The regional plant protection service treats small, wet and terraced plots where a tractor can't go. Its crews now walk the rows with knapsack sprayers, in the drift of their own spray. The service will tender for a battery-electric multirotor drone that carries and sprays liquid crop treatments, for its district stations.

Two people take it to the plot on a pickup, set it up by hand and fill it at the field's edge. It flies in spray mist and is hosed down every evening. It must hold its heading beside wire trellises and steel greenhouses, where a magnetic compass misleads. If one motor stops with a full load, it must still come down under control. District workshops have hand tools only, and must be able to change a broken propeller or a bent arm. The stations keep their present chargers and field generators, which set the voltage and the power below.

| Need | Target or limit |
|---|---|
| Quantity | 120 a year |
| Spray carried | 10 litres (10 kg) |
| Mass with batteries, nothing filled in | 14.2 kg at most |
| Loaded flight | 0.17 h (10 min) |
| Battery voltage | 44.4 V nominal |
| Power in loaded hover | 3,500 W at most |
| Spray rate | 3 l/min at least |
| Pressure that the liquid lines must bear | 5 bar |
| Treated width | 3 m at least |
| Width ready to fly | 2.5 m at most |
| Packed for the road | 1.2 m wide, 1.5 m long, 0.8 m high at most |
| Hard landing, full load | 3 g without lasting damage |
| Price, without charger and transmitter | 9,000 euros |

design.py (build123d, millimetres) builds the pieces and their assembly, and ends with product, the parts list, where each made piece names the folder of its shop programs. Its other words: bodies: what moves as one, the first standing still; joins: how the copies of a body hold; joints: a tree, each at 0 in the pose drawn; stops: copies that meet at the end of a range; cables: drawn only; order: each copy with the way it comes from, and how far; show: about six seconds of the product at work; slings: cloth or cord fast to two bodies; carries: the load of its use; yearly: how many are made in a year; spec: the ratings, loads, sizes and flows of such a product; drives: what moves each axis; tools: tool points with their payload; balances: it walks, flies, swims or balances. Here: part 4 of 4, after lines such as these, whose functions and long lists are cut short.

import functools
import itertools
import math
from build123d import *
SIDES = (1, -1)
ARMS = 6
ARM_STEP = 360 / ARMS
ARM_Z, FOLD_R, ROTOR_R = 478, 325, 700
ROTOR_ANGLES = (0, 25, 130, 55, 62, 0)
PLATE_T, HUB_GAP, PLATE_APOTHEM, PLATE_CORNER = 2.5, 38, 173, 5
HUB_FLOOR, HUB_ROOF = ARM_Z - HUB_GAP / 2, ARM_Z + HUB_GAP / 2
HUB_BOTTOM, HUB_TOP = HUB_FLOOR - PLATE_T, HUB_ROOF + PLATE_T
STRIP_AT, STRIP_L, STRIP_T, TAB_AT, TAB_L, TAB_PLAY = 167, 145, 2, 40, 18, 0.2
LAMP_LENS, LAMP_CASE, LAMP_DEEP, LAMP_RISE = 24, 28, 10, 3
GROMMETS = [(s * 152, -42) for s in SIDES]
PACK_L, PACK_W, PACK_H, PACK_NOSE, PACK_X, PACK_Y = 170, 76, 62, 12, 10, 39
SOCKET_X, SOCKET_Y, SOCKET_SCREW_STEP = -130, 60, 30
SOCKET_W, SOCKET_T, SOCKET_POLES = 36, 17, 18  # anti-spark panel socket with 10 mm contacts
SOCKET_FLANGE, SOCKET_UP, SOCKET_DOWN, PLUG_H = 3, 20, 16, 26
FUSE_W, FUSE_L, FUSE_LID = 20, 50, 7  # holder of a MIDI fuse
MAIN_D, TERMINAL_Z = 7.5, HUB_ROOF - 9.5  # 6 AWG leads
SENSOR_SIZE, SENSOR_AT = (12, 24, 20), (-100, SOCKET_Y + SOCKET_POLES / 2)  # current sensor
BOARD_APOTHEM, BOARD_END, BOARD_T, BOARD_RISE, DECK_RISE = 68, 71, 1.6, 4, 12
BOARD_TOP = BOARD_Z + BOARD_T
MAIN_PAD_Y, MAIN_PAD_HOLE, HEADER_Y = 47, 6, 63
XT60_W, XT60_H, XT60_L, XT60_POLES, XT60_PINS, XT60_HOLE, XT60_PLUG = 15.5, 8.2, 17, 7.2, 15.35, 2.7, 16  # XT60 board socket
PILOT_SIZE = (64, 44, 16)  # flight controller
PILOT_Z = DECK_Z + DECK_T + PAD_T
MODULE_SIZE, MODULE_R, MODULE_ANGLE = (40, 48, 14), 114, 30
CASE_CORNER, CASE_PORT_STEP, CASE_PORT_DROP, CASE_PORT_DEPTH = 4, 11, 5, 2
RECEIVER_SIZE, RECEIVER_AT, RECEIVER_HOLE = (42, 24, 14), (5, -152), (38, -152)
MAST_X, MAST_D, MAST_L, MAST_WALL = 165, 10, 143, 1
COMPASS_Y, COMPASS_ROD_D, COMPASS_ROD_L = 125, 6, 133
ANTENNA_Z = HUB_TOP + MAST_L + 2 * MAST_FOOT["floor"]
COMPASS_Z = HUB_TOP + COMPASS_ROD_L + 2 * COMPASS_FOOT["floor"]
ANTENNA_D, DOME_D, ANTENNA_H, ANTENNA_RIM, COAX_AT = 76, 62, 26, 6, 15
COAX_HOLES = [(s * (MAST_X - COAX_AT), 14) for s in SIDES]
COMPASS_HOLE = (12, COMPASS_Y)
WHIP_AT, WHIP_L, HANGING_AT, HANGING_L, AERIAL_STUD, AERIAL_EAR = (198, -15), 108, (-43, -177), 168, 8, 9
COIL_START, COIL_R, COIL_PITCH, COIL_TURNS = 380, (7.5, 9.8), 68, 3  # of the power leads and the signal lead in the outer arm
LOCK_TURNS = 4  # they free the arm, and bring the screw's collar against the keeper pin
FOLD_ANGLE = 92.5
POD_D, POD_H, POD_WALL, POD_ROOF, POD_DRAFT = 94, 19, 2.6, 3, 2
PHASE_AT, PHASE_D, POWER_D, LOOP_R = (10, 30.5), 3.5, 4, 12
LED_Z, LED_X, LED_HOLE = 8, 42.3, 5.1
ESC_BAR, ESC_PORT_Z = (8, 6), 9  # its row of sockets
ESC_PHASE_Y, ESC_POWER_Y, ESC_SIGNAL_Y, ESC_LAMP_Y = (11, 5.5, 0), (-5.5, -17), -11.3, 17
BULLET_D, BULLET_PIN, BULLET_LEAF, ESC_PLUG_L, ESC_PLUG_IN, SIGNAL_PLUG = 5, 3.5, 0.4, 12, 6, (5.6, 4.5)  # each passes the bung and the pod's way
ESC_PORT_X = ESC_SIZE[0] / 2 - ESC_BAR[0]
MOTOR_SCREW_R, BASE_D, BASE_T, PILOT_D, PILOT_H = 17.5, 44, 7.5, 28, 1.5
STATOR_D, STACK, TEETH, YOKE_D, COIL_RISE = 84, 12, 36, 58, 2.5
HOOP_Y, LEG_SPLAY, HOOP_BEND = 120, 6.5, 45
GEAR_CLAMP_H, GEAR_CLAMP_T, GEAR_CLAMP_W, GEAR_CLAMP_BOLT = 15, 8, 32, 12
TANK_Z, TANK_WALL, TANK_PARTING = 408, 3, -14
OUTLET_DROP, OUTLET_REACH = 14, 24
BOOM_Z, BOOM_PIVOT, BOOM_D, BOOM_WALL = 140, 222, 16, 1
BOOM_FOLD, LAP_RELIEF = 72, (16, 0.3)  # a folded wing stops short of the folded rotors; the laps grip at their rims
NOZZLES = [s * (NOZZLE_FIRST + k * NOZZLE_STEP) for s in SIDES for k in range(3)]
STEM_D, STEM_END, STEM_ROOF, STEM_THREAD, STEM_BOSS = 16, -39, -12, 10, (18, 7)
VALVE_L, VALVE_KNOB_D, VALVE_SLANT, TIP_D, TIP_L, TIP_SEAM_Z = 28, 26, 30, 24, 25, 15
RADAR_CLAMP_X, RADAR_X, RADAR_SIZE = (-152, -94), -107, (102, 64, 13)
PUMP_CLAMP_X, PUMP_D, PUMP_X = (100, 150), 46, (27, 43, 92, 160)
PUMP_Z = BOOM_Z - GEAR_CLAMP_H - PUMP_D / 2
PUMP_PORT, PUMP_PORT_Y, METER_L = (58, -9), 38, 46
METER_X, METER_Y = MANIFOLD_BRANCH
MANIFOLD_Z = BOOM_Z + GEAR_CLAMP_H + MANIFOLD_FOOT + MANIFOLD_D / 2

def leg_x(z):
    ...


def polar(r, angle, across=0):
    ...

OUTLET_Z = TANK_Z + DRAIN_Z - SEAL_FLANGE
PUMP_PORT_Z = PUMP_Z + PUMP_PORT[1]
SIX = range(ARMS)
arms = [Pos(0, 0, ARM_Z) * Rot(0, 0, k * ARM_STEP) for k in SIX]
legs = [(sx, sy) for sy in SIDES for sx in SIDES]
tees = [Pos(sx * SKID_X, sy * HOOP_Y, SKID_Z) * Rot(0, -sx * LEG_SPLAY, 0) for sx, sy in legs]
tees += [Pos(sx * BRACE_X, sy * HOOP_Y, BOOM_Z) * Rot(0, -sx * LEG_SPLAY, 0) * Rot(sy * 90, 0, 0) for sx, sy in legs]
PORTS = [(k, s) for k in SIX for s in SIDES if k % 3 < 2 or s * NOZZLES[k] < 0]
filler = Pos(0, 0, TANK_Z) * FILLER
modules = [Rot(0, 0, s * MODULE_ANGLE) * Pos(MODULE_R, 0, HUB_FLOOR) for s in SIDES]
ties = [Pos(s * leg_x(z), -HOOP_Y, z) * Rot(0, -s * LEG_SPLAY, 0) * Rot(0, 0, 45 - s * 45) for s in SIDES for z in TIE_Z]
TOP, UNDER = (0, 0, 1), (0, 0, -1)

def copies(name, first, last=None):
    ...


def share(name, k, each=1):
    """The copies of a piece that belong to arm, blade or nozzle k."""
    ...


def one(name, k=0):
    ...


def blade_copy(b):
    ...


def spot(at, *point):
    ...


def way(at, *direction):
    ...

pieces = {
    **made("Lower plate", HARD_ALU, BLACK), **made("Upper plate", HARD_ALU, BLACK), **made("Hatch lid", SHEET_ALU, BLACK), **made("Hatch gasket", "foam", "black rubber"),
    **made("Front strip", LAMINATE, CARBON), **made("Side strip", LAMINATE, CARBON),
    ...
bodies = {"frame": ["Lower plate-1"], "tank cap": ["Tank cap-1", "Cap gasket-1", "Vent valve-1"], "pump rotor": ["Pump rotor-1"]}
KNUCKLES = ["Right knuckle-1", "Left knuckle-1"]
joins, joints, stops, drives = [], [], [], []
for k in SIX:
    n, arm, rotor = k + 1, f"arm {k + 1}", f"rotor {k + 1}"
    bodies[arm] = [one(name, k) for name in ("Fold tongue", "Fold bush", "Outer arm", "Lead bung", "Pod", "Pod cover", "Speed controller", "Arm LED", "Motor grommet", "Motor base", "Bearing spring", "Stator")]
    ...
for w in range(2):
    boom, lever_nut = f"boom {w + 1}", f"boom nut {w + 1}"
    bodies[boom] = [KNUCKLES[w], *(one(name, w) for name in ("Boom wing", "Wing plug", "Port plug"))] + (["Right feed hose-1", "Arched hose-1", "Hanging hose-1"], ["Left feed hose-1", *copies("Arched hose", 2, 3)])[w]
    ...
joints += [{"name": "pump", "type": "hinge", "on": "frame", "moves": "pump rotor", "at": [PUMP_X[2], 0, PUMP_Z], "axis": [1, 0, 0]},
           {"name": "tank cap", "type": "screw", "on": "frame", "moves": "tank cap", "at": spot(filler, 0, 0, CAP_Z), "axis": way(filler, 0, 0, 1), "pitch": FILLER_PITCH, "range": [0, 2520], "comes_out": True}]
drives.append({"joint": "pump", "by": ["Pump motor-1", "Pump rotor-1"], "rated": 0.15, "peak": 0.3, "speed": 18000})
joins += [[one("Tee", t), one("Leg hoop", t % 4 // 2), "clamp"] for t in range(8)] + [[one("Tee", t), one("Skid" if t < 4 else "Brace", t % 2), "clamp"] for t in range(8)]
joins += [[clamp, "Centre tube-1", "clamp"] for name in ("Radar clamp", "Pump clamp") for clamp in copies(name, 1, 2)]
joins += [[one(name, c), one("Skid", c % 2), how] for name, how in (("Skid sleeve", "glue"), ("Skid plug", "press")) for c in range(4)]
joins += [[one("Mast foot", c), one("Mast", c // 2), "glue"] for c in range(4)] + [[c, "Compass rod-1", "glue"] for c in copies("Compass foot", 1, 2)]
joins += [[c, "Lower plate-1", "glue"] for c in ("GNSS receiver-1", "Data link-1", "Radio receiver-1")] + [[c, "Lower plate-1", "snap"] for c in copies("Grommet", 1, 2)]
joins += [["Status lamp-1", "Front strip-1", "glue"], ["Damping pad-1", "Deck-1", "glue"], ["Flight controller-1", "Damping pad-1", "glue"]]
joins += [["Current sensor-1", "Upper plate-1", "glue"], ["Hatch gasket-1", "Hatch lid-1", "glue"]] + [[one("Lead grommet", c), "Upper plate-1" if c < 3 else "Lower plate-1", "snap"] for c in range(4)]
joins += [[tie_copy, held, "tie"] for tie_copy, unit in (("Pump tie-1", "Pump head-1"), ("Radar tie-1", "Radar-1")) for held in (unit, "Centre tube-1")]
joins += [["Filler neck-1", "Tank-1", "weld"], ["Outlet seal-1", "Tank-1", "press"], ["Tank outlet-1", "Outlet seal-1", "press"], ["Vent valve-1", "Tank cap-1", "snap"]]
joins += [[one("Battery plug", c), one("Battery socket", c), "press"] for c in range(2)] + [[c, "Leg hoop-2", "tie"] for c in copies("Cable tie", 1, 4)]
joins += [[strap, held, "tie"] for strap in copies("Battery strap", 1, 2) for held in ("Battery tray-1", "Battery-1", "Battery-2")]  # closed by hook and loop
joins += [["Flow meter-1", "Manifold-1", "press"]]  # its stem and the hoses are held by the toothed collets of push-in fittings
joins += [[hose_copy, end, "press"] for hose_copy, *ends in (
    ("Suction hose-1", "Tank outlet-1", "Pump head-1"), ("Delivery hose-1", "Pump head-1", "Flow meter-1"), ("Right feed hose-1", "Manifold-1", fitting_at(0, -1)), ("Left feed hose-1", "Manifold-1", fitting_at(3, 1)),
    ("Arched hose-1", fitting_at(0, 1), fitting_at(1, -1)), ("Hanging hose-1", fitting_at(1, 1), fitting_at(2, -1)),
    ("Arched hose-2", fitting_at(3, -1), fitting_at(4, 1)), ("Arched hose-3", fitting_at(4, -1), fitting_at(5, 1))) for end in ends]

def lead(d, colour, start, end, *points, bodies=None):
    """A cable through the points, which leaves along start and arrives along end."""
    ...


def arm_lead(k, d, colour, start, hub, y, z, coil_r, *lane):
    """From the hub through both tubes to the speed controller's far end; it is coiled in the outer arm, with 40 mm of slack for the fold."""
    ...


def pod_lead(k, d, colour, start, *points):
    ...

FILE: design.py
def phase_loop(n):
    """Down through the grommet, and in a loop over the speed controller to its socket."""
    x, y, r = PHASE_AT[0] + 1, PHASE_AT[1] + (n - 1) * PHASE_D, LOOP_R + n * PHASE_D
    down = [(x - LOOP_R + dx, y, ESC_PORT_Z + LOOP_R + dz) for dx, dz in (polar(LOOP_R, -a) for a in (0, 30, 60, 90))]
    loop = [(-7 + dx, y - r + dy, ESC_PORT_Z) for dx, dy in (polar(r, a) for a in range(90, 271, 30))]
    return (x, y, POD_H + BASE_T - COIL_RISE), *down, *loop, (PLUG_X, ESC_PHASE_Y[n], ESC_PORT_Z)


def pilot_port(side, n):
    """The direction and place of one of the flight controller's sockets."""
    (sx, sy), step = side, n * CASE_PORT_STEP
    return (sx, sy, 0), (sx * (PILOT_SIZE[0] / 2 - CASE_PORT_DEPTH) if sx else step, sy * (PILOT_SIZE[1] / 2 - CASE_PORT_DEPTH) if sy else step, PILOT_Z + PILOT_SIZE[2] - CASE_PORT_DROP)


def pilot_lead(d, side, n, end, *points):
    start, port = pilot_port(side, n)
    return lead(d, "black", start, end, port, *points)


EAST, WEST, REAR, FRONT = (1, 0), (-1, 0), (0, 1), (0, -1)
PLUG_Z, DUCT_Z, PLUG_X = BOARD_TOP + XT60_H / 2 - ARM_Z, HUB_ROOF - 7, ESC_PORT_X - ESC_PLUG_L
cables = []
for k, port in enumerate([(EAST, 0), (REAR, 2), (REAR, -2), (WEST, 1), (FRONT, -2), (FRONT, 2)]):
    for s, colour, y, aside in zip(SIDES, ("red", "black"), ESC_POWER_Y, ((0.4, -4, -7.5), (-4, -10, -15.5))):
        cables.append(arm_lead(k, POWER_D, colour, way(arms[k], 1, 0, 0), [spot(arms[k], BOARD_APOTHEM + XT60_PLUG, s * XT60_POLES / 2, PLUG_Z)], s * 2.05, -1, COIL_R[0],
                               *zip((-31, -20, -7), aside, (8.2, ESC_PORT_Z, ESC_PORT_Z)), (PLUG_X, y, ESC_PORT_Z)))
    start, socket_at = pilot_port(*port)
    cables.append(arm_lead(k, 2, "white", start, [socket_at, spot(arms[k], 66, 0, HUB_GAP / 2 - 3), spot(arms[k], 112, 0, 3), spot(arms[k], 150, 0, 1.3)], 0, 1.3, COIL_R[1],
                           (-31, -1.8, 10.5), (-20, -7, 10), (-7, -11.5, ESC_PORT_Z), (PLUG_X, ESC_SIGNAL_Y, ESC_PORT_Z)))
    cables += [pod_lead(k, PHASE_D, colour, UNDER, *phase_loop(n)) for n, colour in enumerate(("yellow", "blue", "red"))]
    cables += [pod_lead(k, 0.8, colour, (-1, 0, 0), (LED_X - 4, s * 1.25, LED_Z), *[(x, y, z + s / 2) for x, y, z in ((34.5, 3 + s, 10.5), (31, 9, 13.6), (21, 20, 13.6), (4, 22.5, 10), (-9, 22, 9), (-14, 17, 9), (-9, 12, 9))],
                        (PLUG_X, ESC_LAMP_Y + s, ESC_PORT_Z)) for s, colour in zip(SIDES, ("red", "black"))]
PLUG_TOP, NOSE_X, MAIN_BEND = HUB_TOP + SOCKET_UP + PLUG_H, PACK_X - PACK_L / 2 - PACK_NOSE, TERMINAL_Z - BOARD_TOP
for y, (s, colour) in itertools.product(SIDES, zip(SIDES, ("red", "black"))):
    nose, pole = Vector(NOSE_X, y * PACK_Y + s * 8, PLUG_TOP), Vector(SOCKET_X, y * SOCKET_Y + s * SOCKET_POLES / 2, PLUG_TOP)
    toward = (pole - nose).normalized()
    cables.append(lead(MAIN_D, colour, toward, UNDER, nose + (0, 0, MAIN_BEND), *[pole + toward * (out - MAIN_BEND) + (0, 0, up) for out, up in (polar(MAIN_BEND, a) for a in (90, 60, 30, 0))]))
cables += [lead(MAIN_D, colour, (1, 0, 0), UNDER, *[(x, s * y, TERMINAL_Z) for x, y in ((SOCKET_X + SOCKET_T / 2, SENSOR_AT[1]), SENSOR_AT, (-90, SENSOR_AT[1]), (-40, MAIN_PAD_Y + 2))],
                *[(dx - MAIN_BEND, s * MAIN_PAD_Y, BOARD_TOP + dz) for dx, dz in (polar(MAIN_BEND, a) for a in (90, 60, 30, 0))]) for s, colour in zip(SIDES, ("red", "black"))]
cables += [lead(MAIN_D, "blue", (0, -s, 0), (0, -s, 0), *[(SOCKET_X, s * y, TERMINAL_Z) for y in (SOCKET_Y - SOCKET_W / 2, FUSE_L / 2)]) for s in SIDES]  # through the fuse they join the packs in series
(RIGHT_X, HOLE_Y), (LEFT_X, _) = GROMMETS
cables += [
    pilot_lead(3, REAR, 0, UNDER, (1, 48, DUCT_Z + 1), (0, HEADER_Y, DUCT_Z - 14), (0, HEADER_Y, BOARD_TOP)),
    pilot_lead(2, REAR, -1, (-1, 0, 0), (-14, 34, 494.5), (-18, 56, 494), (-27, 70, 485), (-44, 77, 480), (-70, 80, 480), (SENSOR_AT[0] + SENSOR_SIZE[0] / 2, SENSOR_AT[1] + 8, TERMINAL_Z - 6)),
    pilot_lead(3, EAST, 1, UNDER, (64, 24, DUCT_Z), spot(modules[0], -10, -8, MODULE_SIZE[2])),
    pilot_lead(3, EAST, -1, UNDER, (64, -20, DUCT_Z + 2), spot(modules[1], -10, 8, MODULE_SIZE[2])),
    pilot_lead(3, FRONT, 0, (0, -1, 0), (10, -70, DUCT_Z), (10, -100, DUCT_Z - 4), (0, STRIP_T / 2 + LAMP_DEEP - STRIP_AT, ARM_Z + LAMP_RISE)),
    pilot_lead(3, FRONT, 1, (-1, 0, 0), (16, -70, DUCT_Z + 4), (32, -125, DUCT_Z - 2), (37.5, -149, HUB_FLOOR + 14), *[(*RECEIVER_HOLE, HUB_FLOOR + dz) for dz in (3, -4)],
               (RECEIVER_HOLE[0] - 3, RECEIVER_AT[1], HUB_BOTTOM - 9), (RECEIVER_AT[0] + RECEIVER_SIZE[0] / 2, RECEIVER_AT[1], HUB_BOTTOM - 12)),
    pilot_lead(3, REAR, 1, TOP, (12, 66, DUCT_Z), (12, 106, DUCT_Z - 10), (12, COMPASS_Y - 2.5, HUB_ROOF - 10), (*COMPASS_HOLE, HUB_ROOF - 3), (*COMPASS_HOLE, HUB_TOP + 4), (*COMPASS_HOLE, HUB_TOP + 30), (8, COMPASS_Y, 580), (13, COMPASS_Y, 625), (9, COMPASS_Y, COMPASS_Z)),
    lead(2, "black", TOP, (0, 1, 0), (*HANGING_AT, HUB_BOTTOM + AERIAL_STUD), (-34, -178, HUB_FLOOR + 15), (-22, -181, HUB_FLOOR + 2), (-12, -177, HUB_BOTTOM - 7),
         (-8, RECEIVER_AT[1] - RECEIVER_SIZE[1] / 2, HUB_BOTTOM - 9)),
    lead(2, "black", (0, -0.4, -1), UNDER, (*WHIP_AT, HUB_TOP - AERIAL_STUD), (197, -27, 478), (196, -38, 456), (176, -42, 441), (RIGHT_X + 3, HOLE_Y + 2, HUB_BOTTOM - 3), (RIGHT_X + 3, HOLE_Y + 2, HUB_FLOOR + 8),
         (136, -50, 485), spot(modules[1], 12, 0, MODULE_SIZE[2])),
    lead(3, "black", UNDER, UNDER, (MAST_X - COAX_AT, 0, ANTENNA_Z - 16), (MAST_X - 9, 4, 580), (*COAX_HOLES[0], HUB_TOP + 14), (*COAX_HOLES[0], HUB_TOP + 3), (*COAX_HOLES[0], HUB_ROOF - 3), (148.5, 16, 487), (139, 30, 480), (123, 47, 486), spot(modules[0], 12, -6, MODULE_SIZE[2])),
    lead(3, "black", UNDER, UNDER, (COAX_AT - MAST_X, 0, ANTENNA_Z - 16), (9 - MAST_X, 4, 580), (*COAX_HOLES[1], HUB_TOP + 14), (*COAX_HOLES[1], HUB_TOP + 3), (*COAX_HOLES[1], HUB_ROOF - 3), (-149.5, 17, 486), (-144, 42, 474),
         (-112, 90, 478), (-50, 104, DUCT_Z + 1), (50, 104, DUCT_Z + 1), (92, 94, 487), spot(modules[0], 12, 12, MODULE_SIZE[2])),
    lead(6, "black", TOP, (-1, 0, 0), (0, -HEADER_Y, BOARD_TOP), (22, -HEADER_Y, 486), (80, -52, 488), (128, -43, 488), (RIGHT_X - 2, HOLE_Y - 1.5, HUB_FLOOR + 4), (RIGHT_X - 2, HOLE_Y - 1.5, HUB_BOTTOM - 4), (180, -66, 424),
         (190, -102, 370), spot(ties[0], 12.5, 2.4, 0), spot(ties[1], 12.5, 2.4, 0), (203, -106, 168), (206, -70, 128), (198, -26, 106), (PUMP_X[3], 0, PUMP_Z - 6)),
    pilot_lead(4, FRONT, -1, (-1, 0, 0), (-6, -33, 489), (14, -37, 484), (44, -41, 485), (90, -36, 491), (132, -34, 487), (RIGHT_X - 0.5, HOLE_Y + 3.6, HUB_FLOOR + 4), (RIGHT_X - 0.5, HOLE_Y + 3.6, HUB_BOTTOM - 4), (188, -62, 426),
               (195, -108, 370), spot(ties[0], 12.5, -3.2, 0), (200, -126, 262), spot(ties[1], 12.5, -3.2, 0), (205, -108, 178), (186, -70, 184), (166, -10, 180), (156, 38, 170), (METER_X + 13, METER_Y + 18, MANIFOLD_Z)),
    pilot_lead(2, WEST, 0, (1, 0, 0), (-66, -14, DUCT_Z), (-104, -26, 480), (-138, -36, 474), (LEFT_X, HOLE_Y + 3, HUB_FLOOR + 2), (LEFT_X - 1, HOLE_Y + 3, HUB_BOTTOM - 3), (-188, -53, 434), (-177, -96, 384),
               spot(ties[2], 12.5, 3, 0), (-leg_x(260) - 3, 15 - HOOP_Y, 260), spot(ties[3], 12.5, 3, 0), (-176, -88, 166), (-166, -34, 157), (-120, -15, 160), (-56, -6, 158), (-10.5, 0, OUTLET_Z - OUTLET_DROP)),
    pilot_lead(3, WEST, -1, (1, 0, 0), (-66, -22, DUCT_Z), (-104, -32, 480), (-138, -40, 474), (LEFT_X, HOLE_Y, HUB_FLOOR + 2), (LEFT_X - 1, HOLE_Y, HUB_BOTTOM - 3), (-186, -56, 434), (-174, -96, 384),
               spot(ties[2], 12.5, 0, 0), (-leg_x(260), 15 - HOOP_Y, 260), spot(ties[3], 12.5, 0, 0), (-172, -92, 160), (-172, -52, 120), (-176, -22, 114), (RADAR_X - RADAR_SIZE[0] / 2, -4, BOOM_Z - GEAR_CLAMP_H - 5)),
]


def put(what, side=TOP, travel=40):
    return {"put": [what] if isinstance(what, str) else what, "from": list(side), "travel": travel}


def start(what):
    return {"put": [what] if isinstance(what, str) else what}


def laid(what, how):
    return {"put": [what] if isinstance(what, str) else what, "in_place": how}


def group(name, *steps):
    return {"group": name, "steps": list(steps)}


def hoop_steps(h):
    return [group(f"hoop {h + 1}", start(one("Leg hoop", h)), *[put(one("Tee", t), way(tees[t - 4], 0, 0, -1), 135) for t in (4 + 2 * h, 5 + 2 * h)]), put(f"@hoop {h + 1}", (0, SIDES[h], 0), 40)]


def tee_bolts(t):
    sx = legs[t % 4][0]
    return [put(share("Tee bolt", t, 2), way(tees[t], sx, 0, 0)), put(share("Tee nut", t, 2), way(tees[t], -sx, 0, 0), 20)]


def arm_steps(k):
    """The motor, the pod and the folding arm, each built aside."""
    n, out, back, left, right = k + 1, *(way(arms[k], *v) for v in ((1, 0, 0), (-1, 0, 0), (0, 1, 0), (0, -1, 0)))
    lower, upper = ([one("Bearing outer ring", b), one("Bearing inner ring", b)] for b in (2 * k, 2 * k + 1))
    (near_inner, far_inner, near_outer, far_outer), screws = share("Cross bolt", k, 4), share("Set screw", k, 3)
    return [
        # Each bearing is pressed on the shaft by its inner ring, while its outer ring is free or slides into the base
        group(f"bell {n}", start(one("Motor bell", k)), put(one("Magnet ring", k), UNDER), put(one("Motor shaft", k)), put(upper, UNDER, 25)),
        group(f"motor {n}", start(one("Motor base", k)), put(one("Bearing spring", k), TOP, 12), put(one("Stator", k)), put(f"@bell {n}"), put(lower, UNDER, 12), put(one("Circlip", k), UNDER, 6)),
        group(f"cover {n}", start(one("Pod cover", k)), put(one("Speed controller", k)), put(share("Controller screw", k, 2), UNDER, 10), put(share("Bullet plug", k, 5) + share("Signal plug", k, 2), back, 10)),
        group(f"pod {n}", start(one("Pod", k)), {"put": [one("Arm LED", k)], "path": [way(arms[k], -12, 0, 0), (0, 0, -20)]}, put(one("Motor grommet", k), TOP, 10), put(f"@motor {n}"), put(share("Motor screw", k, 4), UNDER)),
        # The arm's leads are threaded from the hub's end, bullets first, and plugged in before the cover closes
        group(f"outer arm {n}", start(one("Fold tongue", k)), put(one("Fold bush", k), left), put(one("Lead liner", 2 * k + 1), out, 50), put(one("Outer arm", k), out, 50), put(one("Lead bung", k), out, 10),
              put(near_outer, left, 10), put(far_outer, right, 10), put(f"@pod {n}", out, 60), put(screws[2], TOP, 12), put(share("Pod screw", k, 2), left, 30)),
        group(f"lock {n}", start(one("Lock screw", k)), put(one("Lock ring", k), left, 20)),
        group(f"fold spring {n}", start(one("Brake washer", 2 * k)), *[put(c, right, 5) for c in (*share("Fold spring", k, 2), one("Spring seat", k))]),
        group(f"arm {n}", start(one("Fold fork", k)), put(one("Lead liner", 2 * k), back, 50), put(one("Inner arm", k), back, 50), put(near_inner, left, 10), put(far_inner, right, 10),
              put(f"@outer arm {n}", out), put(one("Brake washer", 2 * k + 1), UNDER, 16), put(f"@fold spring {n}", UNDER, 16),
              put(one("Pivot screw", k), left, 50), put(one("Pivot washer", k), right, 12), put(one("Pivot nut", k), right, 12),
              put(f"@lock {n}", right, 25), put(one("Keeper pin", k), back, 16), *[put(clamp, back, 60) for clamp in share("Arm clamp", k, 2)[::-1]], put(screws[:2], TOP, 12),
              put(f"@cover {n}", UNDER), put(share("Cover screw", k, 4), UNDER, 15)),
        put(f"@arm {n}", TOP, 80), put(one("Arm plug", k), out, 12)]


def propeller_steps(k):
    """The screws are drawn tight on the sleeves, and jam nuts lock them. It goes on and off by two screws."""
    return [group(f"propeller {k + 1}", start(one("Propeller hub", k)), put(share("Blade sleeve", k, 2)), put([blade_copy(2 * k), blade_copy(2 * k + 1)]), put(share("Blade washer", k, 2)),
                  put(share("Blade spring", k, 2)), put(one("Propeller strap", k)), put(share("Blade screw", k, 2)), put(share("Blade nut", k, 2), UNDER, 10)),
            put(f"@propeller {k + 1}"), put(share("Hub screw", k, 2))]


def boom_steps(w):
    out, steps = (SIDES[w], 0, 0), [start(KNUCKLES[w])]
    steps.append(put(one("Boom wing", w), out))
    for k in range(3 * w, 3 * w + 3):
        fittings = [put([one("Hose fitting", p), one("Fitting collar", p)], (s, 0, 0), 15) for p, (on, s) in enumerate(PORTS) if on == k]
        end = [put(one("Port plug", w), out, 15)] if k % 3 == 2 else []
        yield group(f"nozzle {k + 1}", start(one("Nozzle hanger", k)), put(one("Drip valve", k), UNDER, 12), put(one("Fan tip", k), UNDER, 15), *fittings, *end)
        steps += [put(f"@nozzle {k + 1}", out, abs(NOZZLES[2]) - abs(NOZZLES[k]) + 80), put(one("Hanger screw", k), (0, -1, 0), 25), put(one("Hanger nut", k), (0, 1, 0), 8)]
    yield group(f"wing {w + 1}", *steps, put(one("Wing plug", w), out, 15))
    yield from (put(f"@wing {w + 1}", TOP, 30), put(one("Boom washer", w), TOP, 15), put(one("Root bolt", 2 * w)), put(one("Root nut", 2 * w), UNDER, 10),
                put([one("Lever nut", w), one("Flip lever", w)], TOP, 20))


order = [
    start("Centre tube-1"), put("Radar clamp-2", (-1, 0, 0), 100), put("Radar clamp-1", (-1, 0, 0)), put("Pump clamp-1", (1, 0, 0), 100), put("Pump clamp-2", (1, 0, 0)),
    *[put(one("Boom root", w), (SIDES[w], 0, 0)) for w in range(2)], put(copies("Boom bolt", 1, 2), UNDER),
    put(copies("Brace", 1, 2), (0, -1, 0), 140), put(["Root bolt-2", "Root bolt-4"]), put(["Root nut-2", "Root nut-4"], UNDER, 10), *hoop_steps(0), *hoop_steps(1),
    *[put(one("Tee", t), way(tees[t], 0, 0, -1)) for t in range(4)], put(copies("Skid", 1, 2), (0, -1, 0), 400), *[step for t in range(8) for step in tee_bolts(t)],
    *[put(share(name, h, 2), (0, SIDES[h], 0), 100) for name in ("Skid sleeve", "Skid plug") for h in range(2)],
    put("Radar-1", UNDER), put(["Pump motor-1", "Pump rotor-1", "Pump head-1"], UNDER), put("Manifold-1"), put(copies("Clamp screw", 1, 6), TOP, 50), put(copies("Manifold screw", 1, 2), TOP, 50), put("Flow meter-1", (0, 1, 0)),
    group("board", start("Power board-1"), put(copies("Arm socket", 1, 6))),
    group("floor", start("Lower plate-1"), put([*copies("Grommet", 1, 2), "Lead grommet-4"], TOP, 10), put(copies("Hub post", 1, 6)), put(copies("Post screw", 1, 6), UNDER), put(copies("Board spacer", 1, 4)), put("@board"),
          put(copies("Deck spacer", 1, 4)), put("Deck-1"), put(copies("Deck screw", 1, 4)), put(copies("Deck nut", 1, 4), UNDER), put("Damping pad-1"), put("Flight controller-1"),
          put(["GNSS receiver-1", "Data link-1"]), put(["Radio receiver-1", "Hanging aerial-1"], UNDER), put("Aerial nut-2")),
    put(copies("Hoop saddle", 5, 8) + copies("Tank saddle", 5, 8)), put("@floor", TOP, 200), put(copies("Hoop bolt", 1, 8), TOP, 50),
    put(copies("Hoop saddle", 1, 4) + copies("Tank saddle", 1, 4), UNDER), put(copies("Hoop nut", 1, 4) + copies("Tank post", 1, 4), UNDER, 15),
    group("cap", start("Tank cap-1"), put("Cap gasket-1", way(filler, 0, 0, -1), 20), put("Vent valve-1", way(filler, 0, 0, 1), 12)),
    group("tank", start("Tank-1"), put("Filler neck-1", way(filler, 0, 0, 1)), put("Outlet seal-1", UNDER, 15), put("Tank outlet-1", UNDER), put("@cap", way(filler, 0, 0, 1), 25)),
    {"put": ["@tank"], "path": [(0, 0, -2), (0, 400, 0)]}, *[put(copies(name, 1, 4), UNDER, 35) for name in ("Tank spacer", "Tank washer", "Tank bolt")],
    *[step for k in SIX for step in arm_steps(k)],
    group("front", start("Front strip-1"), put("Status lamp-1", (0, 1, 0), 10)), put("@front", TOP, 50), put(copies("Side strip", 1, 5), TOP, 50),
    group("roof", start("Upper plate-1"), put([*copies("Lid standoff", 1, 6), "Current sensor-1"], UNDER, 10), put(copies("Lead grommet", 1, 3), TOP, 10),
          put(["Mast foot-1", "Mast foot-3", "Compass foot-1", "Whip aerial-1"]), put([*copies("Mast screw", 1, 2), "Compass screw-1", "Aerial nut-1"], UNDER),
          put([*copies("Battery socket", 1, 2), "Main fuse-1"]), put(copies("Socket screw", 1, 6)), put(copies("Socket nut", 1, 6), UNDER)),
    put("@roof"), put(copies("Arm bolt", 1, 24), TOP, 60), *[{"put": share("Arm nut", k, 4), "path": [(0, 0, -10), way(arms[k], 90, 0, 0)]} for k in SIX],
    put([*copies("Mast", 1, 2), "Compass rod-1"]), put(["Mast foot-2", "Mast foot-4", "Compass foot-2"]), put(copies("GNSS antenna", 1, 2)), put(["Compass base-1", "Compass cap-1"]),
    *boom_steps(0), *boom_steps(1),
    # The hoses are led by hand and pushed into their fittings
    *[laid(c, "threaded") for c in ("Suction hose-1", "Delivery hose-1", "Right feed hose-1", "Left feed hose-1", "Hanging hose-1", *copies("Arched hose", 1, 3))], laid([*copies("Cable tie", 1, 4), "Pump tie-1", "Radar tie-1"], "tied"),
    group("lid", start("Hatch lid-1"), put("Hatch gasket-1", UNDER, 10)), put("@lid"), put(copies("Lid screw", 1, 6)),
    put(copies("Tray spacer", 1, 6)), put("Battery tray-1"), put(copies("Tray screw", 1, 6)), put(copies("Battery", 1, 2)), laid(copies("Battery strap", 1, 2), "threaded"), put(copies("Battery plug", 1, 2)),
    *[step for k in SIX for step in propeller_steps(k)],
]


def spun(turns):
    """The propellers turn left and right in turn, and come to rest across their arms."""
    return {f"rotor {k + 1}": (k * ARM_STEP + 90 - ROTOR_ANGLES[k]) % 360 + (360 if k % 2 else -360) * turns for k in SIX}


def stowed(angle):
    """Both blades of each propeller, folded in along its arm."""
    return {f"blade {b + 1}": angle * SIDES[b % 2] * SIDES[1 - b // 2 % 2] for b in range(2 * ARMS)}


product = {
    "name": "Six-rotor crop sprayer, 10 litres",
    "yearly": 120,
    "pieces": pieces,
    "bodies": bodies,
    "joins": joins,
    "joints": joints,
    "stops": stops,
    "drives": drives,
    "slings": [["Right feed hose-1", "frame", "boom 1"], ["Left feed hose-1", "frame", "boom 2"]],  # hoses that bend with the wings; they never come taut
    "tools": [{"on": "Tank-1", "at": [0, 0, TANK_Z - 90], "payload_kg": 10}],
    "balances": True,
    "cables": cables,
    "order": order,
    "show": [
        {"light": True, "seconds": 0.3},
        {"move": {**spun(8), "pump": 3600}, "seconds": 3.2, "steady": True},
        {"move": {**{f"lock {k + 1}": 360 * LOCK_TURNS for k in SIX}, "boom nut 1": 180, "boom nut 2": 180, **stowed(86)}, "seconds": 0.7},
        {"move": {f"fold {k + 1}": FOLD_ANGLE for k in SIX if k % 3}, "seconds": 0.8},
        {"move": {"boom 1": BOOM_FOLD, "boom 2": BOOM_FOLD}, "seconds": 0.7},
        {"move": {"fold 1": FOLD_ANGLE, "fold 4": FOLD_ANGLE}, "seconds": 0.8},
    ],
    "carries": [{"on": ["Tank-1"], "newtons": 100}],
    "spec": {
        "grams": 14200,
        "size": [2246, None, 688],
        "volts": 44.4,
        "watts": 3500,
        "run_hours": 0.17,
        "loads": [{"on": "Pod-1", "newtons": 100, "way": TOP, "at": [ROTOR_R, 0, ARM_Z + POD_H]}, {"in": "Nozzle hanger-1", "bar": 5}],
        "flows": [{"of": "water", "bar": 0, "in": [0, 0, TANK_Z - 100], "out": [PUMP_PORT[0], 4 - PUMP_PORT_Y, PUMP_PORT_Z], "bore": 7},
                  *[{"of": "water", "bar": 3, "in": [PUMP_PORT[0], PUMP_PORT_Y - 4, PUMP_PORT_Z], "out": [x, 0, BOOM_Z + STEM_END - VALVE_L - 12], "bore": 4} for x in (NOZZLES[2], NOZZLES[5])]],
    },
}
